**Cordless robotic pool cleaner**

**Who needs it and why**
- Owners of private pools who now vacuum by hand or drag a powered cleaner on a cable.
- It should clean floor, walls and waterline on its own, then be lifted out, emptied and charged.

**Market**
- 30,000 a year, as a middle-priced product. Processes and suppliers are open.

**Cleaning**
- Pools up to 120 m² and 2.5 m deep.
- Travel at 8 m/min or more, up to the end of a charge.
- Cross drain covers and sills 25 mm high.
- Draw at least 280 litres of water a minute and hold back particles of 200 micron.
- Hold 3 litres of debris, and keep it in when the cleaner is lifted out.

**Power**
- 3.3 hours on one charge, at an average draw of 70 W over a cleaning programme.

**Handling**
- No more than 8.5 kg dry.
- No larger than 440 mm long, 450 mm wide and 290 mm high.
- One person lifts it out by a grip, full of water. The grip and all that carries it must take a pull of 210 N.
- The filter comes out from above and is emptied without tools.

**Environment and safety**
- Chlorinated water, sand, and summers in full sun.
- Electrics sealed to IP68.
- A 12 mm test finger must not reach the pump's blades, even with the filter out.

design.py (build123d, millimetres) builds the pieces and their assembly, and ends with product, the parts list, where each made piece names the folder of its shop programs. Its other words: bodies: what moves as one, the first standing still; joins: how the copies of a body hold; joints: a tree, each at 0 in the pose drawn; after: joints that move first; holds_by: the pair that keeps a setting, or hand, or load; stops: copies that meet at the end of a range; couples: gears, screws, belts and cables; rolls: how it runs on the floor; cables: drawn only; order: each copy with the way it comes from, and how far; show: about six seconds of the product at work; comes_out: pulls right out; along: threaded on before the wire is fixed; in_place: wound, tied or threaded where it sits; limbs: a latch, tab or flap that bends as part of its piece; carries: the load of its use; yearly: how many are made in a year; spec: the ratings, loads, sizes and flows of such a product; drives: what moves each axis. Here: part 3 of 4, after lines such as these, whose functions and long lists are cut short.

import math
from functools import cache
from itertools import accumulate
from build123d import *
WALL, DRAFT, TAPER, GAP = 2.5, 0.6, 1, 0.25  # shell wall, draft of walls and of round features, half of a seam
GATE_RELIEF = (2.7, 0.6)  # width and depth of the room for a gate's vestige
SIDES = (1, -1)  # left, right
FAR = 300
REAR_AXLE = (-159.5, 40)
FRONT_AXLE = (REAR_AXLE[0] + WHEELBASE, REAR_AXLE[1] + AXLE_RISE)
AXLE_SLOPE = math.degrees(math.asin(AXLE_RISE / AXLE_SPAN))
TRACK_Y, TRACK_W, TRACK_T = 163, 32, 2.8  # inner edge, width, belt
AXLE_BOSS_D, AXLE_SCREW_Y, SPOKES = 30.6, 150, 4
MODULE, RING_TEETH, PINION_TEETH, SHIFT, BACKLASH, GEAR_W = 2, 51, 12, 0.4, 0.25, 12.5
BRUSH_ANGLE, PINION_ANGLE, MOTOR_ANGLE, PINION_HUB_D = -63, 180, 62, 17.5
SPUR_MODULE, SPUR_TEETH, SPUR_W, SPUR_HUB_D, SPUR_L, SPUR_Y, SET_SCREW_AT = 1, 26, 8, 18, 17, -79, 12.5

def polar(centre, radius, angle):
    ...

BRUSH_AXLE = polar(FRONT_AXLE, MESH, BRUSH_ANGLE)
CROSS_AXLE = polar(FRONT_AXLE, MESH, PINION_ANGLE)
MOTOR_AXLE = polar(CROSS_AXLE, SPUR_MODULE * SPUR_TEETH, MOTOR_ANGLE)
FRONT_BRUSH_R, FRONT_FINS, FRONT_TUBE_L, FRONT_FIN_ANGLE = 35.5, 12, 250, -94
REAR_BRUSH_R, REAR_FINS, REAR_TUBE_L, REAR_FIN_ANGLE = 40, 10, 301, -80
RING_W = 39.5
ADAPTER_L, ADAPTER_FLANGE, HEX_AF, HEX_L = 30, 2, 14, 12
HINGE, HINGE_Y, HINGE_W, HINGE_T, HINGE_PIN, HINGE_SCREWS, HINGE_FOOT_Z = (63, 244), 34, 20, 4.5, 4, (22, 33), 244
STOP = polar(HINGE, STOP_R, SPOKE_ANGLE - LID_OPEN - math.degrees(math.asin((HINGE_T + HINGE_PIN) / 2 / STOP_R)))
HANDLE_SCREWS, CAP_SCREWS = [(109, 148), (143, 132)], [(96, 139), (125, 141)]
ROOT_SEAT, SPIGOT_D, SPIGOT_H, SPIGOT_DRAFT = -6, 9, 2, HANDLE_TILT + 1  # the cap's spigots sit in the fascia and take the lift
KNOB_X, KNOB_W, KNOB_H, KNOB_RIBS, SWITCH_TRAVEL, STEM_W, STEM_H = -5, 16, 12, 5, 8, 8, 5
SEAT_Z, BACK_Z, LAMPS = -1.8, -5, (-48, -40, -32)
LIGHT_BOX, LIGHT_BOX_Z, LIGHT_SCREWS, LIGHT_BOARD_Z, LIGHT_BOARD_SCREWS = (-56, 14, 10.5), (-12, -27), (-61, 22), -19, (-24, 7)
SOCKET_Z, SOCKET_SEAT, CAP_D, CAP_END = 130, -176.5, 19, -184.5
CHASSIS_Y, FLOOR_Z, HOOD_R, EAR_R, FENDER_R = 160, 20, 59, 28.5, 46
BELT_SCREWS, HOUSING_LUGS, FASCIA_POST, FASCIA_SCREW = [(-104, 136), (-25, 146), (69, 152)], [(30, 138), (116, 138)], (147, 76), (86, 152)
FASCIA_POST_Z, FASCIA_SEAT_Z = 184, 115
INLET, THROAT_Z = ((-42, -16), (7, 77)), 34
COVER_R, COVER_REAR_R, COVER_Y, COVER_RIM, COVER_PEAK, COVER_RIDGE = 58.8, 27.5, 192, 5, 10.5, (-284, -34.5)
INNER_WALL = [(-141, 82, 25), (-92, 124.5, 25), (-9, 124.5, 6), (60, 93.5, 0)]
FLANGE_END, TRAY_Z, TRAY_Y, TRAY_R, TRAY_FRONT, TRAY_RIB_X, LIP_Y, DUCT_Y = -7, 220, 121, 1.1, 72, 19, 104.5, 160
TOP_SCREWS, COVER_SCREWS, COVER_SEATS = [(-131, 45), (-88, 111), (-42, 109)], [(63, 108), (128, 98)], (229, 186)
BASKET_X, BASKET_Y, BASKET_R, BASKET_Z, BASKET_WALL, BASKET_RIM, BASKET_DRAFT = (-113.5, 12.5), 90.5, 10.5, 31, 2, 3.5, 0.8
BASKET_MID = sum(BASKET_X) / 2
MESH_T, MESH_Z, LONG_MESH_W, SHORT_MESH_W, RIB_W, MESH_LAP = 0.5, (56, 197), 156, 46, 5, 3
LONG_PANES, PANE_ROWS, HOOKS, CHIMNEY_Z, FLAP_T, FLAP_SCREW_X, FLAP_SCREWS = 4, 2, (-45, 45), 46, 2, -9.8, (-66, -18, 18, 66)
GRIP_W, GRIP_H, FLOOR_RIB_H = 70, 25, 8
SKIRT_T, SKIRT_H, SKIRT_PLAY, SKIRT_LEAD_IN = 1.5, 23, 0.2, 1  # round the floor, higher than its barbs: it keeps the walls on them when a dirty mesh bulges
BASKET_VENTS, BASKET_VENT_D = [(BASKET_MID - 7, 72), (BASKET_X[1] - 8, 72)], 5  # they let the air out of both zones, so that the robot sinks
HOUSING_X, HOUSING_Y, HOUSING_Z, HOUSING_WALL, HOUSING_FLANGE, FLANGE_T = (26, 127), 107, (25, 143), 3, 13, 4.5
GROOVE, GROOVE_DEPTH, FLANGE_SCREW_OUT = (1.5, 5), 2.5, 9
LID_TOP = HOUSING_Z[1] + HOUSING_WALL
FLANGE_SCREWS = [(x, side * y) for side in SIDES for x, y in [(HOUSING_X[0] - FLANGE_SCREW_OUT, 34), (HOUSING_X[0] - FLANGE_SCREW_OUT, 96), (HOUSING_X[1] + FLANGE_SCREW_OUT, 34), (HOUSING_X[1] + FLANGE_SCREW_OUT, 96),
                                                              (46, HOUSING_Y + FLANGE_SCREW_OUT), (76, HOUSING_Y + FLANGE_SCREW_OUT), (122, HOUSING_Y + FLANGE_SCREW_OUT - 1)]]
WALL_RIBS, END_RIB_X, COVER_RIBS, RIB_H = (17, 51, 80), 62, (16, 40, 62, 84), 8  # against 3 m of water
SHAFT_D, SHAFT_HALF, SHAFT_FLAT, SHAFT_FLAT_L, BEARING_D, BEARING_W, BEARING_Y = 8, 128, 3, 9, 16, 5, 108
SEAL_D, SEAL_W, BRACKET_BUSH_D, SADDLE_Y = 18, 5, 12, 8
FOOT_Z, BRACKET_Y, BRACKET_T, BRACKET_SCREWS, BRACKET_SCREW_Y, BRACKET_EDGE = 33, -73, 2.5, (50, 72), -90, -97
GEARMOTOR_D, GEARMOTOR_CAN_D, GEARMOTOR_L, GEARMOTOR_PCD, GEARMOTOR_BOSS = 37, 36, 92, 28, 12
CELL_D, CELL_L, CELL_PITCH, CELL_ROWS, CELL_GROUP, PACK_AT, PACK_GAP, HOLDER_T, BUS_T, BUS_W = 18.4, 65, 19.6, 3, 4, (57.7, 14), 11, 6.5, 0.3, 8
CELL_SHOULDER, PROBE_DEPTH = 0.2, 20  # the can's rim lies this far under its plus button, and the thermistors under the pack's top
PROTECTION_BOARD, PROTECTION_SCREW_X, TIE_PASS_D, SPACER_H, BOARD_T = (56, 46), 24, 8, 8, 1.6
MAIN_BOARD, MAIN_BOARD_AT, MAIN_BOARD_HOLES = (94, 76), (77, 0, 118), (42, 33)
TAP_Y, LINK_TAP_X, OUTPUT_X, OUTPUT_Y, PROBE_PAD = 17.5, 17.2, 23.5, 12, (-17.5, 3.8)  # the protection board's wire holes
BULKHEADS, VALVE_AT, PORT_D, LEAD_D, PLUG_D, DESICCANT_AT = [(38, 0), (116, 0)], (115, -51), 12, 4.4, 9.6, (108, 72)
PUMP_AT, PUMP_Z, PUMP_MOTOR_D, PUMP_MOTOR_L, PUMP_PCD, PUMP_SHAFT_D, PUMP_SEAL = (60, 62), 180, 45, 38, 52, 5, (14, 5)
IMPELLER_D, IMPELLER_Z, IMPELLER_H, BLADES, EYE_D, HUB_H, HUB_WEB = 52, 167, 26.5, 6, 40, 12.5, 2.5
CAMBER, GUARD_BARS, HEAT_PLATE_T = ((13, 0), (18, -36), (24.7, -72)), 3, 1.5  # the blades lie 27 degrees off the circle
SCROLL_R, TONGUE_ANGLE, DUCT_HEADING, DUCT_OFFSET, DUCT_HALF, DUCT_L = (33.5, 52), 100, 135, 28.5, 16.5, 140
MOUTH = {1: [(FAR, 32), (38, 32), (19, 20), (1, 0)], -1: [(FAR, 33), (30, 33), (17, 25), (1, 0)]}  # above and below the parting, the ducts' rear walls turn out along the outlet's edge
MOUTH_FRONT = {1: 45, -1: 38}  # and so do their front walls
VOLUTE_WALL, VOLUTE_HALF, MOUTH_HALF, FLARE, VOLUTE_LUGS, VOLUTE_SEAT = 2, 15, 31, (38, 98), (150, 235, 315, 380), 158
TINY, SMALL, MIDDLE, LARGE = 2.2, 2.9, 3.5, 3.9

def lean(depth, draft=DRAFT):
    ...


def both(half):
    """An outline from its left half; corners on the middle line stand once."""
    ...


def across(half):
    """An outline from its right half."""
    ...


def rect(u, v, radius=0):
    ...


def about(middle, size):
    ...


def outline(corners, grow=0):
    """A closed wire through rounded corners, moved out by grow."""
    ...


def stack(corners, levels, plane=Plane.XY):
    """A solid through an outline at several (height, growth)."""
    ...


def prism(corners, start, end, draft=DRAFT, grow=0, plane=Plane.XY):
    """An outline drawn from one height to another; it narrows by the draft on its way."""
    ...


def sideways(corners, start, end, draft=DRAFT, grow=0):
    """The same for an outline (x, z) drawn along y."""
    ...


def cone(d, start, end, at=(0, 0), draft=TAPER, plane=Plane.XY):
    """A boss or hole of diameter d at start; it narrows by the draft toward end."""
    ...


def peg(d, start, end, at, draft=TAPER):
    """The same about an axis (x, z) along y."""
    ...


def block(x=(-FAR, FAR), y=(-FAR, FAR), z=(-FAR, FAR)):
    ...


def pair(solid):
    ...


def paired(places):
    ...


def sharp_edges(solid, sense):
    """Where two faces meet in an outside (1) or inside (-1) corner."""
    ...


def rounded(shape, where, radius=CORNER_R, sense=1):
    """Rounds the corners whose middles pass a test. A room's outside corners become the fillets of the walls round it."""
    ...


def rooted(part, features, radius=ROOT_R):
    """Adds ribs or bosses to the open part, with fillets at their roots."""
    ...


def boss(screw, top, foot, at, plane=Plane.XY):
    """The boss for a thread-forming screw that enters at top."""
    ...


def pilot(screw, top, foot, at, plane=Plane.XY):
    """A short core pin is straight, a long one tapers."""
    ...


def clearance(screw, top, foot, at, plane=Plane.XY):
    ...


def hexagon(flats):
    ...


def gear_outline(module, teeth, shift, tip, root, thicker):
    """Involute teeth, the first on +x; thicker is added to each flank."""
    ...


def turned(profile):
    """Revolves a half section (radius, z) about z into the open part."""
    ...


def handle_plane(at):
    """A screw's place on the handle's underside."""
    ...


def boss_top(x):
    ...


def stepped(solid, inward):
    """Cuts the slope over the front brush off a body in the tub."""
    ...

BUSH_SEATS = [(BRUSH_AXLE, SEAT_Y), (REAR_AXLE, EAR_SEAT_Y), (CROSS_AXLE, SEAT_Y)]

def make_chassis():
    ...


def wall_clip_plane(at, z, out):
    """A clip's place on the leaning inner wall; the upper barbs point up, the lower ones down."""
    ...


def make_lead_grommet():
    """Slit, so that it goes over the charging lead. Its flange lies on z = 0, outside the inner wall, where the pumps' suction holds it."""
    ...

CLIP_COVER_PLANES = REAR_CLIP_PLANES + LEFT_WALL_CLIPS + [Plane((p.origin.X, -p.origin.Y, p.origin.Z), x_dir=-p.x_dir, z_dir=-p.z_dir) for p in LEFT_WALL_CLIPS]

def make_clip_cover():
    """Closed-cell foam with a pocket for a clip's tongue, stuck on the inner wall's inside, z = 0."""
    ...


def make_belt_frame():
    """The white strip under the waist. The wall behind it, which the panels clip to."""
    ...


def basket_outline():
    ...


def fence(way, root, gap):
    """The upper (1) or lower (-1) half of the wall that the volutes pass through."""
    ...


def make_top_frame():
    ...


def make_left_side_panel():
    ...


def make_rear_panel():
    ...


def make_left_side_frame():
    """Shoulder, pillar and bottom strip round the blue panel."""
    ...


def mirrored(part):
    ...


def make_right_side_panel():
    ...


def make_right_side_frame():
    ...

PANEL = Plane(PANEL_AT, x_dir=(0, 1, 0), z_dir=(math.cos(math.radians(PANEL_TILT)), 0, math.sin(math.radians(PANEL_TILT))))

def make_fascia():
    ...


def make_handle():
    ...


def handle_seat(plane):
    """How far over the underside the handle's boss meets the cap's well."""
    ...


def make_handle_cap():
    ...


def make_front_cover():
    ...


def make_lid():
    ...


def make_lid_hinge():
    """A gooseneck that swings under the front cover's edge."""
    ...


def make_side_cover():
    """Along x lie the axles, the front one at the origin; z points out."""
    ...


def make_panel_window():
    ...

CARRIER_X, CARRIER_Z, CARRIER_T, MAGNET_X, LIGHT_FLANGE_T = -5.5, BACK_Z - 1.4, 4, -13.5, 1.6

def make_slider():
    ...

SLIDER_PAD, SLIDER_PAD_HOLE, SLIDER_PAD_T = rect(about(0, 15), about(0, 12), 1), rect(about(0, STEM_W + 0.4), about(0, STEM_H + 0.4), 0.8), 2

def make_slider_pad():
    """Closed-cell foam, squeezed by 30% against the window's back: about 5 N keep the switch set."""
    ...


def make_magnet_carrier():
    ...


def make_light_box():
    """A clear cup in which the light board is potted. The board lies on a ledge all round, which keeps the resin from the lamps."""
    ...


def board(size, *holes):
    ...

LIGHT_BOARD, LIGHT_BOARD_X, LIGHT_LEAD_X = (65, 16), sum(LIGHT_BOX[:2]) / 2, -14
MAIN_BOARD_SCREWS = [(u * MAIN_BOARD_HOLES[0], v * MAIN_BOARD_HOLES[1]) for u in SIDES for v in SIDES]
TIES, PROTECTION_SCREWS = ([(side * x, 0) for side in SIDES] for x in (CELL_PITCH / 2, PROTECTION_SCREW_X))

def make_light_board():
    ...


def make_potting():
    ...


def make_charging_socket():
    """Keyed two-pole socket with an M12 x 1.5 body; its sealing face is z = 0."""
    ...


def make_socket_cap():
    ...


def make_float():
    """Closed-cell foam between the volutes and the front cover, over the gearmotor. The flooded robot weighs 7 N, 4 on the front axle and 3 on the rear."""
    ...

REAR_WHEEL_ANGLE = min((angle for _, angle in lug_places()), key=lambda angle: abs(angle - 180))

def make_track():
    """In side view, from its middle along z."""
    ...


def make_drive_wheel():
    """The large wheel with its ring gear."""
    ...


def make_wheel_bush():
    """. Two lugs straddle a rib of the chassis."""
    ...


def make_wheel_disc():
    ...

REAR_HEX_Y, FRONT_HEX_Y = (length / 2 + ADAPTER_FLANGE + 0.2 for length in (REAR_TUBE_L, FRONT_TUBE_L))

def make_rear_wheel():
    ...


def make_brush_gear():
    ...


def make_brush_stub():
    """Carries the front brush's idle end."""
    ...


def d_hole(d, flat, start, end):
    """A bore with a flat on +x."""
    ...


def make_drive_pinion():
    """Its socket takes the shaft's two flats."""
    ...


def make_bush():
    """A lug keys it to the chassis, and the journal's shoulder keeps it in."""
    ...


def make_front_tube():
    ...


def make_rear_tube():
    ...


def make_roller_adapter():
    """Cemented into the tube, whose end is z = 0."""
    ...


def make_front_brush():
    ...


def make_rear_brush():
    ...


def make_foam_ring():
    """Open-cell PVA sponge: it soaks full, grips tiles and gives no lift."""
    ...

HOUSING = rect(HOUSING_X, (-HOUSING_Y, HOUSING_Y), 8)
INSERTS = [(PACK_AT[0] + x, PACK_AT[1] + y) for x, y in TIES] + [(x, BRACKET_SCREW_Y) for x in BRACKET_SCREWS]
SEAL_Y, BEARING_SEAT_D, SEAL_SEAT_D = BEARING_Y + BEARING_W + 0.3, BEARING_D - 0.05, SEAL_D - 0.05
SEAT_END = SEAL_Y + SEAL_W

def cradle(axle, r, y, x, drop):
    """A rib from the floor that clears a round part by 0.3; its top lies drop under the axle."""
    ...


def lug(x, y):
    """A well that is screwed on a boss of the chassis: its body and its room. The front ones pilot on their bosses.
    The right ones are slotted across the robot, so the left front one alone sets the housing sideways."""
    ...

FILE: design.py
def make_housing(stock=0):
    """stock: what the moulding leaves on the diameters of the seats for bearings and seals."""
    floor, top = HOUSING_Z
    wells = [lug(*at) for at in paired(HOUSING_LUGS)]
    under_flange = top - FLANGE_T
    with BuildPart() as housing:
        add(stepped(prism(HOUSING, top, floor, grow=HOUSING_WALL), 2))
        add(stack(HOUSING, [(under_flange - 0.3, 2), (under_flange, HOUSING_FLANGE), (top, HOUSING_FLANGE + lean(FLANGE_T))]))
        add([prism(rect((HOUSING_X[0] - 2 - RIB_H, HOUSING_X[0] + 2), about(side * y, 1.3)), floor + 1, top - 2, -DRAFT) for y in WALL_RIBS for side in SIDES]
            + pair(prism(rect(about(END_RIB_X, 1.3), (HOUSING_Y - 2, HOUSING_Y + 2 + RIB_H)), floor + 1, top - 2, -DRAFT)))
        add(pair(peg(SEAL_D + 6.4, HOUSING_Y, SEAT_END, CROSS_AXLE)))
        fillet(list(sharp_edges(housing.part, -1)), 0.8)
        add([boss(MIDDLE, top - 12, top - 1, at) for at in FLANGE_SCREWS] + [body for body, _ in wells])
        add([half for x, y in HOUSING_LUGS for half in pair(prism(rect(about(x, 11), (HOUSING_Y + 7, y)), top, under_flange + 0.5))])
        add(rounded(stepped(prism(HOUSING, top, floor + HOUSING_WALL), 2 + HOUSING_WALL), lambda at: at.Z < top - 1, HOUSING_WALL / 2), mode=Mode.SUBTRACT)
        rooted(housing, [cone(10, FOOT_Z, floor + 1, at, -TAPER) + cone(10, floor + 2, floor - 1.2, at) for at in INSERTS])
        # Two cradles hold the spur gear until its shaft is in; a saddle catches the gear motor's tail
        add([cradle(CROSS_AXLE, SPUR_MODULE * (SPUR_TEETH / 2 + 1), SPUR_Y - SPUR_W / 2, about(CROSS_AXLE[0], 23), 10), cradle(CROSS_AXLE, SPUR_HUB_D / 2, SPUR_Y - SPUR_W - 2.3, about(CROSS_AXLE[0], 23), 6),
             cradle(MOTOR_AXLE, GEARMOTOR_CAN_D / 2, SADDLE_Y, (MOTOR_AXLE[0] - 6, HOUSING_X[1] + 0.5), 8)])
        groove = rounded(prism(HOUSING, top + 1, top - GROOVE_DEPTH, 0, GROOVE[1]) - prism(HOUSING, top + 2, top - 4, 0, GROOVE[0]), lambda at: at.Z < top, 0.5)
        bore = peg(SEAL_D + 1, SEAT_END, SEAT_END - 0.6, CROSS_AXLE, 45) + [peg(d, y, SEAT_END, CROSS_AXLE, 0) for d, y in ((SEAL_SEAT_D - stock, SEAL_Y), (BEARING_SEAT_D - stock, BEARING_Y), (12.5, HOUSING_Y - 3))]
        add([groove, *pair(bore), *(room for _, room in wells), *(pilot(MIDDLE, top, top - 12, at) for at in FLANGE_SCREWS), *(cone(4.95, FOOT_Z, FOOT_Z - 6.8, at, 0) for at in INSERTS)], mode=Mode.SUBTRACT)
    return housing.part


def make_gasket():
    with BuildPart() as gasket:
        with BuildSketch():
            add(Face(outline(HOUSING, GROOVE[1] - 0.6)))
            add(Face(outline(HOUSING, GROOVE[0] + 0.6)), mode=Mode.SUBTRACT)
        extrude(amount=GROOVE_DEPTH / 0.8)
    return gasket.part

def scroll_r(angle):
    return SCROLL_R[0] + (SCROLL_R[1] - SCROLL_R[0]) * (angle - TONGUE_ANGLE) / (DUCT_HEADING + 270 - TONGUE_ANGLE)


LUG_PLACES = [polar(PUMP_AT, scroll_r(angle) + 5.8, angle) for angle in VOLUTE_LUGS]
PUMP_SCREWS = [(PUMP_AT[0] + way * PUMP_PCD / 2, PUMP_AT[1]) for way in SIDES]
PUMP_SEAL_Z = LID_TOP + 0.5
BOARD_SCREWS = [(MAIN_BOARD_AT[0] + x, y) for x, y in MAIN_BOARD_SCREWS]


def make_housing_cover():
    base, board_top = HOUSING_Z[1], MAIN_BOARD_AT[2] + BOARD_T
    with BuildPart() as cover:
        add(prism(HOUSING, base, LID_TOP, grow=HOUSING_FLANGE))
        add(prism(HOUSING, base + 1, base - 3, 3, -0.25) - prism(HOUSING, base + 1, base - 4, 0, -2.2))  # locating lip
        add(prism(HOUSING, LID_TOP - 1, LID_TOP + 5, grow=4.4) - prism(HOUSING, LID_TOP - 1, LID_TOP + 6, -DRAFT, 2.2))  # rim over the gasket
        add([prism(rect((HOUSING_X[0] - 3.4, HOUSING_X[1] + 3.4), about(side * y, 2.2)), LID_TOP - 1, LID_TOP + RIB_H - 0.5) for y in COVER_RIBS for side in SIDES] + [fence(-1, LID_TOP - 1, 0.2)])
        add([cone(PUMP_SEAL[0] + 5.5, LID_TOP - 1, PUMP_SEAL_Z + 8, at) for at in paired([PUMP_AT])] + [boss(MIDDLE, base + 13, LID_TOP - 1, at) for at in paired(PUMP_SCREWS)]
            + [boss(MIDDLE, VOLUTE_SEAT, LID_TOP - 1, at) for at in paired(LUG_PLACES)] + [boss(SMALL, board_top, base + 1, at) for at in BOARD_SCREWS])
        seats = [cone(PUMP_SEAL[0] - 0.06, PUMP_SEAL_Z, PUMP_SEAL_Z + 4.4, at, 0) + cone(PUMP_SEAL[0] - 0.06, PUMP_SEAL_Z + 4.4, PUMP_SEAL_Z + 9, at, -4) + cone(8, base, LID_TOP + 1, at, 0) + cone(16.2, base - 1, base + 1.6, at, 0) for at in paired([PUMP_AT])]
        add(seats + [pilot(MIDDLE, base, base + 11, at) for at in paired(PUMP_SCREWS)] + [pilot(MIDDLE, VOLUTE_SEAT, LID_TOP, at) for at in paired(LUG_PLACES)] + [pilot(SMALL, board_top, base - 1, at) for at in BOARD_SCREWS]
            + [clearance(MIDDLE, base, LID_TOP, at) for at in FLANGE_SCREWS] + [cone(PORT_D + 0.2, base, LID_TOP, at, 0) for at in [*BULKHEADS, VALVE_AT]], mode=Mode.SUBTRACT)
    return cover.part


SHAFT_LAND_D, SHAFT_LAND_Y, SHAFT_TAP_DEPTH, SHAFT_DRILL_DEPTH, GEAR_FLAT_L = SHAFT_D - 0.05, BEARING_Y + BEARING_W, 11, 14, 8
GEAR_FLAT_AT = -SPUR_Y + SET_SCREW_AT  # along the shaft, toward its right end


def make_cross_shaft():
    """z points to the robot's right. It is of ground bar. Its ends are ground a little thinner, so that the bearings don't score the seals' lands, and have two flats with ramps that the lips ride up."""
    r, start = SHAFT_LAND_D / 2, SHAFT_HALF - SHAFT_FLAT_L
    half = [(SHAFT_D / 2, SHAFT_LAND_Y), (r, SHAFT_LAND_Y), (r, SHAFT_HALF - 0.5), (r - 0.5, SHAFT_HALF), (2, SHAFT_HALF),
            (2, SHAFT_HALF - SHAFT_TAP_DEPTH), (1.65, SHAFT_HALF - SHAFT_TAP_DEPTH), (1.65, SHAFT_HALF - SHAFT_DRILL_DEPTH), (0, SHAFT_HALF - SHAFT_DRILL_DEPTH - 1)]
    flat = [(SHAFT_FLAT, SHAFT_HALF + 1), (SHAFT_FLAT, start), (SHAFT_FLAT + 2, start - 2), (SHAFT_FLAT + 2, SHAFT_HALF + 1)]
    with BuildPart() as shaft:
        turned(both(half))
        add([sideways([(way * x, side * z) for x, z in flat], -SHAFT_D, SHAFT_D, 0) for way in SIDES for side in SIDES], mode=Mode.SUBTRACT)
        with Locations((SHAFT_FLAT + 1, 0, GEAR_FLAT_AT)):
            Box(2, SHAFT_D, GEAR_FLAT_L, mode=Mode.SUBTRACT)
    return shaft.part


def spur_teeth():
    pitch = SPUR_MODULE * SPUR_TEETH / 2
    return Face(gear_outline(SPUR_MODULE, SPUR_TEETH, 0, pitch + SPUR_MODULE, pitch - 1.35 * SPUR_MODULE, -0.06))  # 0.24 of backlash in the pair


SPUR_BORE, SPUR_LEAD_IN = SHAFT_D + 0.02, SHAFT_D + 1


def make_spur_gear():
    with BuildPart() as gear:
        extrude(spur_teeth(), SPUR_W, dir=(0, 0, 1))
        add(cone(SPUR_HUB_D, 0, SPUR_L, draft=0))
        add([cone(SPUR_BORE, 0, SPUR_L, draft=0), cone(SPUR_LEAD_IN, 0, 1, draft=45), cone(4, 0, SPUR_HUB_D, (0, SET_SCREW_AT), 0, Plane.YZ)], mode=Mode.SUBTRACT)
    return gear.part


BRACKET_FOOT_X, BRACKET_BEND_R, BRACKET_FOOT_R, BRACKET_FOOT_HOLE_D = (41, 79), 2.5, 2, 4.5
BRACKET_PLATE = [(BRACKET_FOOT_X[1], 40, 2), (125.7, 86, 6), (125.7, 112.5, 6), (88, 112.5, 6), (BRACKET_FOOT_X[0], 56, 6)]  # side view, above the bend
GEARMOTOR_HOLES = [polar(MOTOR_AXLE, GEARMOTOR_PCD / 2, MOTOR_ANGLE + 45 + 90 * k) for k in range(4)]
BRACKET_HOLES = [(MOTOR_AXLE, GEARMOTOR_BOSS + 0.2), *((at, 3.4) for at in GEARMOTOR_HOLES)]


def make_motor_bracket():
    """In side view; its foot is folded up along z. It rides on the cross shaft in a bush, which sets the mesh and takes the tooth force; the foot only keeps it from turning."""
    outer, (x0, x1), length = BRACKET_BEND_R + BRACKET_T, BRACKET_FOOT_X, BRACKET_Y - BRACKET_EDGE
    start = FOOT_Z + outer
    with BuildPart() as bracket:
        with BuildSketch():
            add(Face(outline([(x0, start), (x1, start), *BRACKET_PLATE])))
            for at, d in [*BRACKET_HOLES, (CROSS_AXLE, BRACKET_BUSH_D)]:
                with Locations(at):
                    Circle(d / 2, mode=Mode.SUBTRACT)
        extrude(amount=BRACKET_T)
        add(prism([(start, 0), (start, BRACKET_T), (FOOT_Z + BRACKET_T, BRACKET_T, BRACKET_BEND_R), (FOOT_Z + BRACKET_T, length), (FOOT_Z, length), (FOOT_Z, 0, outer)], x0, x1, 0, plane=Plane.YZ))
        fillet(bracket.edges().filter_by(Axis.Y).group_by(Axis.Z)[-1], BRACKET_FOOT_R)
        add([peg(BRACKET_FOOT_HOLE_D, FOOT_Z - 1, FOOT_Z + BRACKET_T + 1, (x, BRACKET_Y - BRACKET_SCREW_Y), 0) for x in BRACKET_SCREWS], mode=Mode.SUBTRACT)
    return bracket.part


CELL_YS = [side * (PACK_GAP / 2 + (k + 0.5) * CELL_PITCH) for side in SIDES for k in range(CELL_GROUP)]
CELL_XS = [(k - 1) * CELL_PITCH for k in range(CELL_ROWS)]
HOLDER_RAILS = [(-29.9, -25), about(CELL_PITCH / 2, 8.4), (25, 29.9)]


def make_cell_holder():
    middle, edge = HOLDER_T / 2, CELL_PITCH / 2 + 0.7
    waisted = lambda d, at: cone(d, middle, -2, at, -TAPER) + cone(d, middle, HOLDER_T + 1, at, -TAPER)
    between_cells = [(x + way * CELL_PITCH / 2, y + math.copysign(CELL_PITCH / 2, y)) for x in CELL_XS for y in CELL_YS for way in SIDES if way > 0 or x == CELL_XS[0]]
    with BuildPart() as holder:
        add(stack(rect(about(0, 2 * (CELL_XS[-1] + edge)), about(0, 2 * (max(CELL_YS) + edge))), [(0, -lean(middle)), (middle, 0), (HOLDER_T, -lean(middle))]))
        add([cone(8.8, middle, CELL_L / 2, at) for at in TIES])
        add([half for rail in HOLDER_RAILS for half in pair(prism(rect(rail, (CELL_YS[0] - 7, max(CELL_YS) + 7)), 0.5, -1))])  # they keep the cells in, beside the strips
        add([cone(CELL_D + 0.05, 0, HOLDER_T + 1, (x, y), -TAPER) for x in CELL_XS for y in CELL_YS] + [waisted(6.6, at) for at in between_cells]
            + [waisted(9, (0, 0))] + [waisted(3.4, (x, side * 7.6)) for x, _ in TIES for side in SIDES] + [waisted(4.4, (side * LINK_TAP_X, 0)) for side in SIDES]
            + [waisted(d, (side * (PROTECTION_SCREW_X + x), way * y)) for d, x, y in ((4, 2.6, 4.8), (2.2, -2.7, 3.7)) for side in SIDES for way in SIDES]
            + [waisted(7, (side * (CELL_XS[-1] + edge + 1.5), 0)) for side in SIDES] + [cone(5, -1, CELL_L / 2, at, DRAFT) for at in TIES] + [pilot(SMALL, -1, HOLDER_T, at) for at in PROTECTION_SCREWS], mode=Mode.SUBTRACT)
    return holder.part


GROUP_L = (CELL_GROUP - 1) * CELL_PITCH + BUS_W
BUS_PLATE, LINK_STRIP, END_STRIP = (CELL_PITCH + BUS_W, GROUP_L), (BUS_W, 2 * max(CELL_YS) + BUS_W), (BUS_W, GROUP_L)
BUS_HOLE_D, BUS_HOLES = 3, [(0, side * CELL_PITCH) for side in SIDES]
TAPS = [(-CELL_PITCH / 2, TAP_Y), (CELL_PITCH / 2, TAP_Y), (LINK_TAP_X, 0), (CELL_PITCH / 2, -TAP_Y), (-CELL_PITCH / 2, -TAP_Y)]  # sense wires from between the groups


def bus_outline(size):
    return rect(about(0, size[0]), about(0, size[1]), 1)


def bus(size):
    """Nickel-plated strip, spot-welded to the cells."""
    with BuildPart() as strip:
        with BuildSketch():
            add(Face(outline(bus_outline(size))))
            with Locations(BUS_HOLES):
                Circle(BUS_HOLE_D / 2, mode=Mode.SUBTRACT)
        extrude(amount=BUS_T)
    return strip.part


def make_bus_plate():
    return bus(BUS_PLATE)


def make_link_strip():
    return bus(LINK_STRIP)


def make_end_strip():
    return bus(END_STRIP)


BATTERY_PAD, BATTERY_PAD_T = rect(about(0, 50), about(0, 60), 3), 6


def make_battery_pad():
    with BuildPart() as pad:
        with BuildSketch():
            add(Face(outline(BATTERY_PAD)))
        extrude(amount=BATTERY_PAD_T)
    return pad.part


POWER_WIRES = [(-CELL_PITCH, -TAP_Y), (-CELL_PITCH, TAP_Y), (OUTPUT_X, -OUTPUT_Y), (OUTPUT_X, OUTPUT_Y)]  # plus and minus, from the cells and to the main board


def make_protection_board():
    """Screwed and wired to the pack on the bench; the tie screws' heads pass through it."""
    return board(PROTECTION_BOARD, (TIES, TIE_PASS_D), (PROTECTION_SCREWS, 3.2), (POWER_WIRES, 1.75))


def make_main_board():
    return board(MAIN_BOARD, (MAIN_BOARD_SCREWS, 3.2))



DUCT = Plane((*PUMP_AT, PUMP_Z), x_dir=(*polar((0, 0), 1, DUCT_HEADING), 0), z_dir=(*polar((0, 0), 1, DUCT_HEADING - 90), 0))  # x along the duct, y up or down


def volute_room(way, grow=0):
    """The left volute's passage above (1) or below (-1) its parting."""
    steps, last = 10, DUCT_HEADING + 270
    step = (last - TONGUE_ANGLE) / steps
    angles = [TONGUE_ANGLE + (k + 0.5) * step for k in range(steps)]
    scroll = [(*polar(PUMP_AT, scroll_r(a) / math.cos(math.radians(step / 2)), a), (0.08 if a == angles[0] else 0.8) * scroll_r(a)) for a in angles]
    front, rear = (polar(PUMP_AT, DUCT_OFFSET + side * DUCT_HALF, DUCT_HEADING - 90) for side in SIDES)
    bend = polar(front, (MOUTH_FRONT[way] - front[0]) / math.cos(math.radians(DUCT_HEADING)), DUCT_HEADING)
    end = polar(rear, DUCT_L, DUCT_HEADING)
    mouth = [(*bend, 8), (bend[0], end[1]), end]
    plan = [(*polar(PUMP_AT, SCROLL_R[0], TONGUE_ANGLE), 1 + 1.1 * grow), *scroll, *mouth]
    heights = [(-80, VOLUTE_HALF), (FLARE[0], VOLUTE_HALF, 30), (FLARE[1], MOUTH_HALF, 30), (150, MOUTH_HALF)]
    outlet = Pos(0, 0, PUMP_Z) * sideways(both(MOUTH[way]), -FAR, FAR, 0, grow)
    return prism(plan, PUMP_Z - way * (not grow), PUMP_Z + way * 40, TAPER, grow) & prism(both(heights), -80, 80, 0, grow, DUCT) & outlet


def beyond_mouth():
    """What is cut off the duct, so that it ends 1 behind the blue panel's vee."""
    return prism([(139.3, PUMP_Z), (140, PUMP_Z - 5), (159, PUMP_Z - 30), (DUCT_Y, PUMP_Z - 40), (FAR, PUMP_Z - 40), (FAR, PUMP_Z + 40), (159.5, PUMP_Z + 40)], -60, 80, 0, plane=Plane.YZ)


def volute(way, lug_end):
    """One shell with its screw lugs."""
    add(volute_room(way, VOLUTE_WALL))
    for at, angle in zip(LUG_PLACES, VOLUTE_LUGS):
        add(Pos(*at) * Rot(0, 0, angle) * prism([(-7, -4.1), (4.1, -4.1, 3.6), (4.1, 4.1, 3.6), (-7, 4.1)], PUMP_Z, lug_end, TAPER))
    passage = rounded(volute_room(way), lambda at: (at.Z - PUMP_Z) * way > 0.1 and at.Y < DUCT_Y, VOLUTE_WALL / 2)
    add([passage, beyond_mouth(), *(cone(MIDDLE + 0.9, PUMP_Z, lug_end, at) for at in LUG_PLACES)], mode=Mode.SUBTRACT)


LUG_TOP = PUMP_Z + 6


def make_left_volute_base():
    floor = PUMP_Z - VOLUTE_HALF
    with BuildPart() as base:
        volute(-1, VOLUTE_SEAT)
        add(cone(PUMP_SEAL[0] - 0.1, floor - 1, PUMP_SEAL_Z + PUMP_SEAL[1] + 0.1, PUMP_AT))  # pilots in the cover and keeps the seal in
        add(cone(9, floor + 1, LID_TOP, PUMP_AT), mode=Mode.SUBTRACT)
    return base.part


def make_left_volute_top():
    roof = PUMP_Z + VOLUTE_HALF
    with BuildPart() as top:
        volute(1, LUG_TOP)
        add(cone(EYE_D + 4.4, roof + 1, roof + 5.5, PUMP_AT, 3))
        add(cone(EYE_D, roof - 1, roof + 6, PUMP_AT, -3), mode=Mode.SUBTRACT)
        offsets = [EYE_D * ((k + 1) / (GUARD_BARS + 1) - 0.5) for k in range(GUARD_BARS)]
        add([prism(rect(about(PUMP_AT[0], 2 * math.sqrt((EYE_D / 2 + 1) ** 2 - off ** 2)), about(PUMP_AT[1] + off, 1.6)), roof + 0.5, roof + 4.5) for off in offsets])  # keep fingers out
    return top.part


def make_left_impeller():
    """Turns anticlockwise seen from above."""
    r = IMPELLER_D / 2
    camber = Edge.make_three_point_arc(*(polar((0, 0), radius, angle) for radius, angle in CAMBER))
    face = lambda z, off: [camber @ t + (camber @ t - camber.arc_center).normalized() * off + Vector(0, 0, z) for t in (z / 1200, 0.5, 1 - z / 1200)]
    section = lambda z, half: Wire([Edge.make_three_point_arc(*face(z, half)), Edge.make_three_point_arc(*face(z, -half)), *(Edge.make_line(face(z, half)[k], face(z, -half)[k]) for k in (0, -1))])
    blade = Solid.make_loft([section(1, 1.2), section(IMPELLER_H, 0.75)], True)
    with BuildPart() as impeller:
        turned([(0, 0), (r + 2, 0), (r + 2, 2), (5.6, 2, 2), (5.4, HUB_H), (0, HUB_H)])
        rooted(impeller, PolarLocations(0, BLADES) * blade, 1)
        add(cone(IMPELLER_D, 0, IMPELLER_H, draft=0), mode=Mode.INTERSECT)
        add([d_hole(PUMP_SHAFT_D + 0.4, 2.05, 0, HUB_H - HUB_WEB), cone(4.1, 0, HUB_H, draft=0)], mode=Mode.SUBTRACT)  # the nut clamps the web on the shaft's shoulder
    return impeller.part


HEAT_PLATE, HEAT_PLATE_HOLES = rect(about(0, 62), (-22.5, 41), 6), [((0, 0), 16.2), *(((way * PUMP_PCD / 2, 0), 4) for way in SIDES)]


def make_heat_plate():
    """Spreads a pump motor's heat over the cover, which the water cools."""
    with BuildPart() as plate:
        with BuildSketch():
            add(Face(outline(HEAT_PLATE)))
            for at, d in HEAT_PLATE_HOLES:
                with Locations(at):
                    Circle(d / 2, mode=Mode.SUBTRACT)
        extrude(amount=HEAT_PLATE_T)
    return plate.part


def make_right_volute_base():
    return mirrored(make_left_volute_base())


def make_right_volute_top():
    return mirrored(make_left_volute_top())


def make_right_impeller():
    return mirrored(make_left_impeller())


# ---------------------------------------------------------------- filter basket

BASKET_TOP, MESH_H, MESH_MID = TRAY_Z + WALL, MESH_Z[1] - MESH_Z[0], sum(MESH_Z) / 2


def basket_grow(z):
    return -lean(TRAY_Z - z, BASKET_DRAFT)


def basket_wall(out, along, z):
    """A place on a wall's inner face: z points out, y up."""
    out = Vector(out)
    half = Vector((BASKET_X[1] - BASKET_X[0]) / 2 * out.X, BASKET_Y * out.Y)
    side = Vector(0, 0, 1).cross(out)
    return Plane(Vector(BASKET_MID, 0, z) + half + out * (basket_grow(z) - BASKET_WALL) + side * along, x_dir=side, z_dir=out - Vector(0, 0, lean(1, BASKET_DRAFT)))


LONG_MESHES = [basket_wall((way, 0, 0), 0, MESH_MID) for way in SIDES]
SHORT_MESHES = [basket_wall((0, side, 0), way * 28, MESH_MID) for side in SIDES for way in SIDES]
DIVIDER = Plane((BASKET_MID - 1, 0, MESH_MID), x_dir=(0, 1, 0), z_dir=(1, 0, 0))
HOOK_PLACES, HOOK_L, HOOK_W, HOOK_BARB, HOOK_WINDOW = [((way, 0, 0), y) for way in SIDES for y in HOOKS], 14, 22, 2, (17, 9)


def panes(plane, width, columns):
    """Cuts the windows that a mesh of this width covers into the open part."""
    pitch = [(size - 2 * MESH_LAP + RIB_W) / count for size, count in ((width, columns), (MESH_H, PANE_ROWS))]
    with BuildSketch(plane, mode=Mode.PRIVATE) as windows, GridLocations(*pitch, columns, PANE_ROWS):
        RectangleRounded(pitch[0] - RIB_W, pitch[1] - RIB_W, 3)
    extrude(windows.sketch, BASKET_WALL + 0.5, both=True, mode=Mode.SUBTRACT)


def make_basket_frame():
    with BuildPart() as frame:
        add(prism(basket_outline(), TRAY_Z, BASKET_Z, BASKET_DRAFT))
        add(prism(rect(BASKET_X, (-BASKET_Y, BASKET_Y), BASKET_R + WALL), TRAY_Z, BASKET_TOP, 0, BASKET_RIM))  # the rim's corners clear the tray's fillet
        add(prism(basket_outline(), BASKET_TOP + 1, BASKET_Z - 1, BASKET_DRAFT, basket_grow(TRAY_Z) + lean(WALL + 1, BASKET_DRAFT) - BASKET_WALL), mode=Mode.SUBTRACT)
        for plane in LONG_MESHES:
            panes(plane, LONG_MESH_W, LONG_PANES)
        for plane in SHORT_MESHES:
            panes(plane, SHORT_MESH_W, 1)
        reach = HOOK_L + HOOK_WINDOW[1] / 2 - 0.15
        for z in (BASKET_Z + reach, BASKET_TOP - reach):
            add([prism(rect(*(about(0, size) for size in HOOK_WINDOW)), -1, 3, 0, plane=basket_wall(out, along, z)) for out, along in HOOK_PLACES], mode=Mode.SUBTRACT)
        add(block(about(BASKET_MID, 2.4), about(0, 2 * BASKET_Y + 2), (TRAY_Z + 0.6, FAR)), mode=Mode.SUBTRACT)  # notches for the divider's ears
    return frame.part


def hooks(root, way):
    """Four hooks that reach up (1) or down (-1) and cover the frame's windows from inside. Two fingers press in the barbs of one side, then those of the other."""
    for out, along in HOOK_PLACES:
        seat = basket_wall(out, along, root + way * HOOK_L)
        plane = Plane(seat.origin - Vector(out) * 0.25, x_dir=Vector(out).cross(Vector(0, 0, way)), z_dir=(0, 0, way))
        profile = [(-1, 0), (HOOK_BARB + 0.25, 0), (HOOK_BARB + 0.2, 4), (-0.6, 8), (-1, 8)]
        add(prism(rect(about(0, HOOK_W), (-1.8, 0)), -HOOK_L - 1, HOOK_WINDOW[1] + 1.5, plane=plane))
        add(plane * prism(profile, -HOOK_W, HOOK_W, 0, plane=Plane.YZ) & prism(rect(about(0, HOOK_WINDOW[0] - 1), (-5, 5)), -1, 9, 1, plane=plane))


FLAP_BAR_Z = CHIMNEY_Z + 0.8 * FLAP_T
SKIRT_Z, SKIRT_GROW = BASKET_Z - BASKET_WALL + SKIRT_LEAD_IN, basket_grow(BASKET_Z) + SKIRT_PLAY + SKIRT_T  # where the floor is widest


def make_basket_floor():
    base, top = BASKET_Z - BASKET_WALL, BASKET_Z + SKIRT_H
    with BuildPart() as floor:
        add(stack(basket_outline(), [(base, SKIRT_GROW - SKIRT_LEAD_IN), (SKIRT_Z, SKIRT_GROW), (top, SKIRT_GROW - lean(top - SKIRT_Z))]))
        add(prism(basket_outline(), BASKET_Z, top + 1, -BASKET_DRAFT, SKIRT_GROW - SKIRT_T), mode=Mode.SUBTRACT)
        add([block(y=about(y, HOOK_W + 2), z=(BASKET_Z, FAR)) for y in HOOKS], mode=Mode.SUBTRACT)  # gaps for the slides that form the barbs
        add(pair(prism(rect(*INLET, 4), base + 1, CHIMNEY_Z, grow=4.7)) + [boss(SMALL, FLAP_BAR_Z, base + 1, (FLAP_SCREW_X, y)) for y in FLAP_SCREWS])
        add([prism(rect(about(BASKET_MID + way * 2.1, 1.6), about(0, 2 * BASKET_Y - 11)), base + 1, BASKET_Z + 4, 1) for way in SIDES])  # groove for the divider
        add([prism(rect((BASKET_X[0] + 9, BASKET_X[1] - 9), about(y, 1.8)), base + 1, BASKET_Z + FLOOR_RIB_H) for y in HOOKS])
        hooks(BASKET_Z, 1)
        add(pair(prism(rect(*INLET, 4), base, CHIMNEY_Z, grow=2.5) + prism(rect(*INLET, 4), base, base + 1, 45, 3.3)) + [pilot(SMALL, FLAP_BAR_Z, BASKET_Z + 2, (FLAP_SCREW_X, y)) for y in FLAP_SCREWS], mode=Mode.SUBTRACT)
    return floor.part


def grip_slot(end):
    return prism(rect(about(0, GRIP_W - 14), (BASKET_TOP + 4, BASKET_TOP + GRIP_H - 7), 3), BASKET_MID - 3, end, 0, plane=Plane.YZ)


def make_basket_top():
    with BuildPart() as top:
        add(prism(basket_outline(), BASKET_TOP, BASKET_TOP + 2, 0, BASKET_RIM))
        hooks(BASKET_TOP, -1)
        add(prism(rect(about(BASKET_MID, 4), about(0, GRIP_W), 1), BASKET_TOP + 1, BASKET_TOP + GRIP_H) - grip_slot(BASKET_MID + 3))
        add([prism(rect(BASKET_X if y > GRIP_W / 2 + 20 else (BASKET_X[0] + 18, BASKET_X[1]), about(side * y, 1.8)), BASKET_TOP + 1, BASKET_TOP + 10) for y in (GRIP_W / 2 - 2, 58) for side in SIDES])
        add(block(about(BASKET_MID, GATE_RELIEF[0]), about(0, 10), (BASKET_TOP, BASKET_TOP + GATE_RELIEF[1])), mode=Mode.SUBTRACT)  # for the vestige of the divider's gate
        add([cone(BASKET_VENT_D, BASKET_TOP, BASKET_TOP + BASKET_WALL, at) for at in paired(BASKET_VENTS)], mode=Mode.SUBTRACT)
    return top.part


def make_divider():
    """In its own plane, about the middle of its mesh."""
    edge = lambda z: (BASKET_Y - BASKET_WALL - 0.4 + basket_grow(z), z - MESH_MID)
    ear, top = TRAY_Z + 0.6 - MESH_MID, BASKET_TOP - 0.1 - MESH_MID
    with BuildPart() as divider:
        with BuildSketch():
            add(Face(outline(across([edge(BASKET_Z + 0.2), edge(TRAY_Z + 0.6), (BASKET_Y + 0.7, ear), (BASKET_Y + 0.7, top)]))))
            with Locations([(y, BASKET_Z - MESH_MID) for y in HOOKS]):
                Rectangle(2.3, 2 * FLOOR_RIB_H + 0.6, mode=Mode.SUBTRACT)
        extrude(amount=BASKET_WALL, dir=(0, 0, 1))
        panes(Plane.XY, LONG_MESH_W, LONG_PANES)
    return divider.part


def mesh_outline(width):
    return rect(about(0, width), about(0, MESH_H), 2)


def mesh(width):
    with BuildPart() as cloth:
        with BuildSketch():
            add(Face(outline(mesh_outline(width))))
        extrude(amount=MESH_T)
    return cloth.part


def make_long_mesh():
    """180 micron cloth, like the short one."""
    return mesh(LONG_MESH_W)


def make_divider_mesh():
    """A 1 mm weave: leaves stay in the front zone, and grit goes on to the rear one."""
    return mesh(LONG_MESH_W)


def make_short_mesh():
    return mesh(SHORT_MESH_W)


FLAP_Y = sum(INLET[1]) / 2
FLAP, FLAP_HOLES, FLAP_HOLE_D = rect((INLET[0][0] - 6.5, FLAP_SCREW_X + 7.5), about(0, INLET[1][1] - INLET[1][0] + 12), 3), [(FLAP_SCREW_X, y - FLAP_Y) for y in FLAP_SCREWS[2:]], 6.4


def make_inlet_flap():
    """Lets water in and keeps the debris from falling out: it opens at 0.4 kPa, and bears 4 kPa the other way."""
    with BuildPart() as flap:
        with BuildSketch():
            add(Face(outline(FLAP)))
            with Locations(FLAP_HOLES):
                Circle(FLAP_HOLE_D / 2, mode=Mode.SUBTRACT)
        extrude(amount=FLAP_T)
    return flap.part


def make_flap_bar():
    with BuildPart() as bar:
        with BuildSketch():
            RectangleRounded(9, 2 * INLET[1][1] + 10, 2)
            with Locations([(0, y) for y in FLAP_SCREWS]):
                Circle(1.7, mode=Mode.SUBTRACT)
        extrude(amount=WALL)
    return bar.part


def make_inlet_seal():
    """Closed-cell foam round both throats, stuck on the chassis; the basket's floor squeezes it by 1 mm."""
    (x0, x1), (y0, y1) = INLET
    with BuildPart() as seal:
        with BuildSketch():
            RectangleRounded(x1 - x0 + 16, 2 * y1 + 16, 12)
            with Locations((0, FLAP_Y), (0, -FLAP_Y)):
                RectangleRounded(x1 - x0 + 6, y1 - y0 + 6, 7, mode=Mode.SUBTRACT)
        extrude(amount=BASKET_Z - BASKET_WALL - FLOOR_Z - WALL + 1)
    return seal.part


# ---------------------------------------------------------------- bought parts


def pan_screw(d, length, head, high, tip):
    with BuildPart() as screw:
        turned([(0, high), (0.36 * head, high), (head / 2, high / 2), (head / 2, 0), (d / 2, 0), (d / 2, tip - length), (0.1 * d if tip > d / 2 else d / 2 - tip, -length), (0, -length)])
        with Locations((0, 0, high)), PolarLocations(0, 2, angular_range=180):
            Box(head / 2, head / 8, high, mode=Mode.SUBTRACT)
    return screw.part


def tapping(d, length):
    return pan_screw(d, length, round(1.9 * d, 1), 0.83 * d, 0.8 * d)


def cap_screw(length):
    """ISO 4762 M4."""
    with BuildPart() as screw:
        turned([(0, 4), (3.15, 4), (3.5, 3.6), (3.5, 0), (2, 0), (2, 0.5 - length), (1.55, -length), (0, -length)])
        add(prism([corner[:2] for corner in hexagon(3)], 4, 1.8, 0), mode=Mode.SUBTRACT)
    return screw.part


def ring(bore, outside, start, end):
    """Washers, spacers, inserts, pins, magnets and bearing rings."""
    with BuildPart() as part:
        turned(rect((bore / 2, outside / 2), (start, end)))
    return part.part


def nut(d, flats, high):
    with BuildPart() as part:
        with BuildSketch():
            RegularPolygon(flats / 2, 6, major_radius=False)
            Circle(d / 2, mode=Mode.SUBTRACT)
        extrude(amount=high)
    return part.part


def make_set_screw():
    """ISO 4026 M4 x 5."""
    with BuildPart() as screw:
        turned([(0, 0), (2, 0), (2, -4.25), (1.25, -5), (0, -5)])
        add(prism([corner[:2] for corner in hexagon(2)], 0, -2.5, 0), mode=Mode.SUBTRACT)
    return screw.part


def make_lock_nut():
    """ISO 10511 M4."""
    with BuildPart() as part:
        add([nut(4, 7, 3.2), ring(4, 6.6, 3.2, 5)])
    return part.part


def lip_seal(shaft, outside, width):
    """Two lips with grease between them press on the shaft; its open side faces the water, +z."""
    r, out = shaft / 2, outside / 2
    with BuildPart() as seal:
        turned([(r + 0.5, 0), (out, 0), (out, width), (out - 1.1, width), (out - 1.1, 1.3), (r + 1.7, 1.3), (r + 1.4, width - 0.8), (r + 0.3, width - 0.8), (r - 0.15, width - 1.8), (r + 0.6, 1.5), (r - 0.1, 0.8), (r - 0.1, 0.5)])
    return seal.part


def make_bracket_bush():
    """ISO 2795 flanged bush 8 x 12 x 8; its flange lies on z = 0."""
    bore, r = SHAFT_D / 2 + 0.02, BRACKET_BUSH_D / 2 + 0.02
    with BuildPart() as bush:
        turned([(bore, -5.5), (bore + 0.5, -6), (r - 0.3, -6), (r, -5.5), (r, 0), (8, 0), (8, 2), (bore, 2)])
    return bush.part


BULKHEAD_Z, BULKHEAD_BORE_Z, PLUG_Z, VALVE_L = (-5.5, 13), 6, (-6, 21.5), 9


def make_bulkhead():
    """Sealed M8 socket (IEC 61076-2-104) in an M12 body, fitted from inside; its sealing face is z = 0."""
    (tail, top), r = BULKHEAD_Z, PORT_D / 2
    with BuildPart() as socket:
        turned([(0, tail), (5, tail), (5, -2.5), (8, -2.5), (8, 0), (r, 0), (r, top - 0.5), (r - 0.5, top), (4, top), (4, BULKHEAD_BORE_Z), (0, BULKHEAD_BORE_Z)])
    return socket.part


def make_lead_plug():
    """Keyed M8 plug, moulded on its lead; its coupling nut bears on z = 0."""
    (tip, top), r = PLUG_Z, PLUG_D / 2
    with BuildPart() as part:
        turned([(0, tip), (3.5, tip), (4, tip + 0.5), (4, 0), (r, 0), (r, 8), (r - 0.5, 8), (r - 0.5, 15), (3, top), (0, top)])
    return part.part


def make_relief_valve():
    """Lets a failing cell's gas out, and no water in; the leak test uses its port. Its sealing face is z = 0."""
    with BuildPart() as valve:
        turned([(0, -VALVE_L), (PORT_D / 2, -VALVE_L), (PORT_D / 2, 0), (7, 0), (7, 8, 1), (0, 8)])
        add(nut(8, 15, 3.5))
        add([cone(7, -VALVE_L, 0, draft=0), cone(12, 7, 8, draft=0) - cone(9, 7, 8, draft=0)], mode=Mode.SUBTRACT)
    return valve.part


def make_cell():
    r, rim = CELL_D / 2, CELL_L - CELL_SHOULDER
    with BuildPart() as cell:
        turned([(0, 0), (r - 0.4, 0), (r, 0.5), (r, rim - 0.5), (r - 0.4, rim), (4.5, rim), (4.5, CELL_L), (0, CELL_L)])
    return cell.part


def make_thermistor():
    """Its face x = 0 is stuck to a cell; its lead leaves at z = 0."""
    with BuildPart() as probe:
        Box(1.5, 3.6, 10, align=(Align.MIN, Align.CENTER, Align.MAX))
    return probe.part


def make_gearmotor():
    """Its face is z = 0."""
    r, can = GEARMOTOR_D / 2, GEARMOTOR_CAN_D / 2
    with BuildPart() as motor:
        turned([(4.05, 2), (GEARMOTOR_BOSS / 2, 2), (GEARMOTOR_BOSS / 2, 0), (r, 0), (r, -42), (can, -42), (can, -GEARMOTOR_L, 2), (0, -GEARMOTOR_L), (0, -20), (4.05, -20)])
        with PolarLocations(GEARMOTOR_PCD / 2, 4, 45):
            add(cone(3, 0, -7, draft=0), mode=Mode.SUBTRACT)
    return motor.part


def make_gearmotor_shaft():
    with BuildPart() as shaft:
        turned([(0, -19.9), (4, -19.9), (4, 22.5), (3.5, 23), (0, 23)])
        add(block(x=(SHAFT_FLAT, 5), z=(8, 30)), mode=Mode.SUBTRACT)
    return shaft.part


def make_pump_motor():
    """Its face is z = 0."""
    r = PUMP_MOTOR_D / 2
    with BuildPart() as motor:
        turned([(0, 3), (8, 3), (8, 0), (r, 0), (r, -PUMP_MOTOR_L, 2), (0, -PUMP_MOTOR_L)])
        with BuildSketch():
            SlotCenterToCenter(PUMP_PCD, 9)
            with Locations((-PUMP_PCD / 2, 0), (PUMP_PCD / 2, 0)):
                Circle(2, mode=Mode.SUBTRACT)
        extrude(amount=-3)
        add([cone(PUMP_SHAFT_D + 0.1, 4, -8, draft=0), cone(24.4, -6, -32, draft=0)], mode=Mode.SUBTRACT)
    return motor.part


PUMP_FACE_Z = HOUSING_Z[1] - HEAT_PLATE_T
ROTOR_THREAD = [IMPELLER_Z - PUMP_FACE_Z + HUB_H + z for z in (-HUB_WEB, 7)]


def make_pump_rotor():
    r, seat, (start, end) = PUMP_SHAFT_D / 2, IMPELLER_Z - PUMP_FACE_Z - 1, ROTOR_THREAD
    with BuildPart() as rotor:
        turned([(0, -31.9), (12, -31.9), (12, -6.1), (r, -6.1), (r, start), (2, start), (2, end), (0, end)])
        add(block(x=(2, 5), z=(seat, 60)), mode=Mode.SUBTRACT)
    return rotor.part


def make_desiccant():
    with BuildPart() as bag:
        Box(24, 44, 6, align=(Align.CENTER, Align.CENTER, Align.MAX))
        fillet(bag.edges(), 2)
    return bag.part


# ---------------------------------------------------------------- places


def facing(side, axle, y, angle=0):
    """On an axle: z points out of that side, x along an angle in side view."""
    return Location(Plane((axle[0], side * y, axle[1]), x_dir=Vector(1, 0, 0).rotate(Axis.Y, -angle), z_dir=(0, side, 0)))


def ends(axle, y, angle=0):
    return [facing(side, axle, y, angle) for side in SIDES]


def from_below(*at):
    return Pos(*at) * Rot(180, 0, 0)

def in_mesh(angle):
    """How a pinion stands in the ring gear at that angle."""
    return angle - angle * RING_TEETH / PINION_TEETH


SHAFT_ANGLE, GEAR_ANGLE = in_mesh(PINION_ANGLE) - 30, in_mesh(BRUSH_ANGLE)
MOTOR_SHAFT_ANGLE = 2 * MOTOR_ANGLE + 180 + 180 / SPUR_TEETH - SHAFT_ANGLE
SPUR_PLACES = [facing(-1, CROSS_AXLE, -SPUR_Y, SHAFT_ANGLE), facing(-1, MOTOR_AXLE, -SPUR_Y, MOTOR_SHAFT_ANGLE)]
ROLLERS = [(BRUSH_AXLE, FRONT_TUBE_L, FRONT_HEX_Y, GEAR_ANGLE), (REAR_AXLE, REAR_TUBE_L, REAR_HEX_Y, REAR_WHEEL_ANGLE)]
PACK, PACK_TOP = Pos(*PACK_AT, FOOT_Z), FOOT_Z + CELL_L
GROUP_Y, PROTECTION_Z = sum(CELL_YS[:CELL_GROUP]) / CELL_GROUP, PACK_TOP + SPACER_H
CELL_PLACES = [PACK * (from_below(x, y, CELL_L) if (row % 2 == 0) == (y > 0) else Pos(x, y, 0)) for row, x in enumerate(CELL_XS) for y in CELL_YS]
SLIDER, SOCKET = Location(PANEL) * Pos(KNOB_X, 0), Location(Plane((SOCKET_SEAT, 0, SOCKET_Z), x_dir=(0, -1, 0), z_dir=(-1, 0, 0)))
PROBES = [((0, CELL_YS[2]), 225), ((0, CELL_YS[-1]), 135)]  # the cell under each pump motor, and the side on which its thermistor lies
PUMPS, PORT_WASHER_T, PORT_SQUEEZE = paired([PUMP_AT]), 1, 0.2
BULKHEAD_SEAT = HOUSING_Z[1] - PORT_WASHER_T + PORT_SQUEEZE
PLUG_SEAT = BULKHEAD_SEAT + BULKHEAD_Z[1]

if __name__ == "__main__":
    large_13, large_16, middle_13, small_13, small, tiny = tapping(LARGE, 13), tapping(LARGE, 16), tapping(MIDDLE, 13), tapping(SMALL, 13), tapping(SMALL, 9.5), tapping(TINY, 6.5)
    side_cover, track, drive_wheel, rear_wheel, wheel_bush, wheel_disc = make_side_cover(), make_track(), make_drive_wheel(), make_rear_wheel(), make_wheel_bush(), make_wheel_disc()
    pinion, bush, adapter, foam_ring, hinge = make_drive_pinion(), make_bush(), make_roller_adapter(), make_foam_ring(), make_lid_hinge()
    spur_gear, cell, holder, bus_plate, end_strip, pad = make_spur_gear(), make_cell(), make_cell_holder(), make_bus_plate(), make_end_strip(), make_battery_pad()
    heat_plate, pump_motor, pump_rotor, long_mesh, short_mesh, inlet_flap = make_heat_plate(), make_pump_motor(), make_pump_rotor(), make_long_mesh(), make_short_mesh(), make_inlet_flap()
    insulator, bulkhead, lead_plug = ring(10, 18, CELL_L - CELL_SHOULDER, CELL_L), make_bulkhead(), make_lead_plug()
    clip_cover = make_clip_cover()
    assembly = Compound(children=[
        Pos() * make_chassis(),  # Chassis-1
        Pos() * make_belt_frame(),  # Belt frame-1
        Pos() * make_top_frame(),  # Top frame-1
        Pos() * make_left_side_panel(),  # Left side panel-1
        Pos() * make_right_side_panel(),  # Right side panel-1
        Pos() * make_left_side_frame(),  # Left side frame-1
        Pos() * make_right_side_frame(),  # Right side frame-1
        Pos() * make_rear_panel(),  # Rear panel-1
        Pos() * make_fascia(),  # Fascia-1
        Pos() * make_handle(),  # Handle-1
        Pos() * make_handle_cap(),  # Handle cap-1
        Pos() * make_front_cover(),  # Front cover-1
        Pos() * make_lid(),  # Lid-1
        *[Pos(0, side * HINGE_Y, 0) * hinge for side in SIDES],  # Lid hinge
        *[place * ring(0, HINGE_PIN, -15, 15) for at in (HINGE, STOP) for place in ends(at, HINGE_Y)],  # Hinge pin
        Pos() * make_float(),  # Float-1
        *[place * side_cover for place in ends(FRONT_AXLE, COVER_Y, AXLE_SLOPE)],  # Side cover
        *[Pos(x, y, boss_top(x) + WALL) * large_13 for x, y in paired(BELT_SCREWS)],  # Frame screw
        *[from_below(*at, TRAY_Z - 2 * WALL) * middle_13 for at in paired(TOP_SCREWS)],  # Deck screw
        *[Pos(*at, FASCIA_POST_Z + WALL) * large_16 for at in paired([FASCIA_POST])],  # Post screw
        *[from_below(*at, FASCIA_SEAT_Z - 0.1) * tapping(LARGE, 22) for at in paired([FASCIA_SCREW])],  # Fascia screw
        *[Location(plane) * from_below(0, 0, handle_seat(plane) - WALL) * large_16 for plane in map(handle_plane, paired(HANDLE_SCREWS))],  # Handle screw
        *[Location(handle_plane(at)) * from_below(0, 0, ROOT_SEAT) * large_16 for at in paired(CAP_SCREWS)],  # Root screw
        *[Pos(*at, seat + WALL) * small for place, seat in zip(COVER_SCREWS, COVER_SEATS) for at in paired([place])],  # Cover screw
        *[from_below(x, side * HINGE_Y, HINGE_FOOT_Z - HINGE_T) * small_13 for side in SIDES for x in HINGE_SCREWS],  # Hinge screw

        Pos() * make_panel_window(),  # Panel window-1
        SLIDER * make_slider(),  # Switch slider-1
        SLIDER * Pos(0, 0, (BACK_Z + CARRIER_Z - SLIDER_PAD_T) / 2) * make_slider_pad(),  # Slider pad-1
        SLIDER * Pos(0, 0, CARRIER_Z) * make_magnet_carrier(),  # Magnet carrier-1
        SLIDER * Pos(MAGNET_X, 0, CARRIER_Z - CARRIER_T) * ring(0, 6, 0, 3),  # Magnet-1
        SLIDER * from_below(0, 0, CARRIER_Z - 2.4) * tiny,  # Slider screw-1
        Location(PANEL) * make_light_box(),  # Light box-1
        Location(PANEL) * Pos(LIGHT_BOARD_X, 0, LIGHT_BOARD_Z - BOARD_T) * make_light_board(),  # Light board-1
        Location(PANEL) * make_potting(),  # Potting-1
        *[Location(PANEL) * from_below(x, 0, LIGHT_BOARD_Z - BOARD_T) * tiny for x in LIGHT_BOARD_SCREWS],  # Light board screw
        *[Location(PANEL) * from_below(x, 0, LIGHT_BOX_Z[0] - LIGHT_FLANGE_T) * tiny for x in LIGHT_SCREWS],  # Light box screw
        SOCKET * make_charging_socket(),  # Charging socket-1
        SOCKET * from_below(0, 0, -WALL) * nut(12, 15, 3),  # Socket nut-1
        SOCKET * make_socket_cap(),  # Socket cap-1
        Location(wall_clip_plane((INNER_WALL[0][0], 0), SOCKET_Z, (-1, 0, 0))) * make_lead_grommet(),  # Lead grommet-1
        *[Location(plane) * Pos(0, 0, -WALL - 0.2) * clip_cover for plane in CLIP_COVER_PLANES],  # Clip cover

        *[facing(-1, (0, 0), -side * (TRACK_Y + TRACK_W / 2)) * track for side in SIDES],  # Track
        *[place * drive_wheel for place in ends(FRONT_AXLE, TRACK_Y)],  # Drive wheel
        *[place * wheel_bush for place in ends(FRONT_AXLE, TRACK_Y, 90)],  # Wheel bush
        *[place * wheel_disc for place in ends(FRONT_AXLE, TRACK_Y)],  # Wheel disc
        *[place * large_16 for place in ends(FRONT_AXLE, AXLE_SCREW_Y + WALL)],  # Wheel screw
        *[place * rear_wheel for place in ends(REAR_AXLE, TRACK_Y, REAR_WHEEL_ANGLE)],  # Rear wheel
        *[place * pinion for place in ends(CROSS_AXLE, TRACK_Y, SHAFT_ANGLE)],  # Drive pinion
        *[place * pan_screw(4, 12, 8, 3.1, 0.45) for place in ends(CROSS_AXLE, SHAFT_HALF + 3)],  # Pinion screw
        facing(-1, BRUSH_AXLE, TRACK_Y, GEAR_ANGLE) * make_brush_gear(),  # Brush gear-1
        facing(1, BRUSH_AXLE, TRACK_Y, GEAR_ANGLE) * make_brush_stub(),  # Brush stub-1
        *[place * bush for seat in BUSH_SEATS for place in ends(*seat)],  # Bush
        facing(-1, BRUSH_AXLE, 0, GEAR_ANGLE) * make_front_tube(),  # Front tube-1
        facing(-1, REAR_AXLE, 0, REAR_WHEEL_ANGLE) * make_rear_tube(),  # Rear tube-1
        *[place * adapter for axle, length, _, angle in ROLLERS for place in ends(axle, length / 2, angle)],  # Roller adapter
        *[place * large_16 for axle, _, y, _ in ROLLERS for place in ends(axle, y - HEX_L + WALL)],  # Roller screw
        facing(-1, BRUSH_AXLE, 0, FRONT_FIN_ANGLE) * make_front_brush(),  # Front brush-1
        facing(-1, REAR_AXLE, 0, REAR_FIN_ANGLE) * make_rear_brush(),  # Rear brush-1
        *[place * foam_ring for place in ends(REAR_AXLE, (REAR_TUBE_L - RING_W) / 2)],  # Foam ring
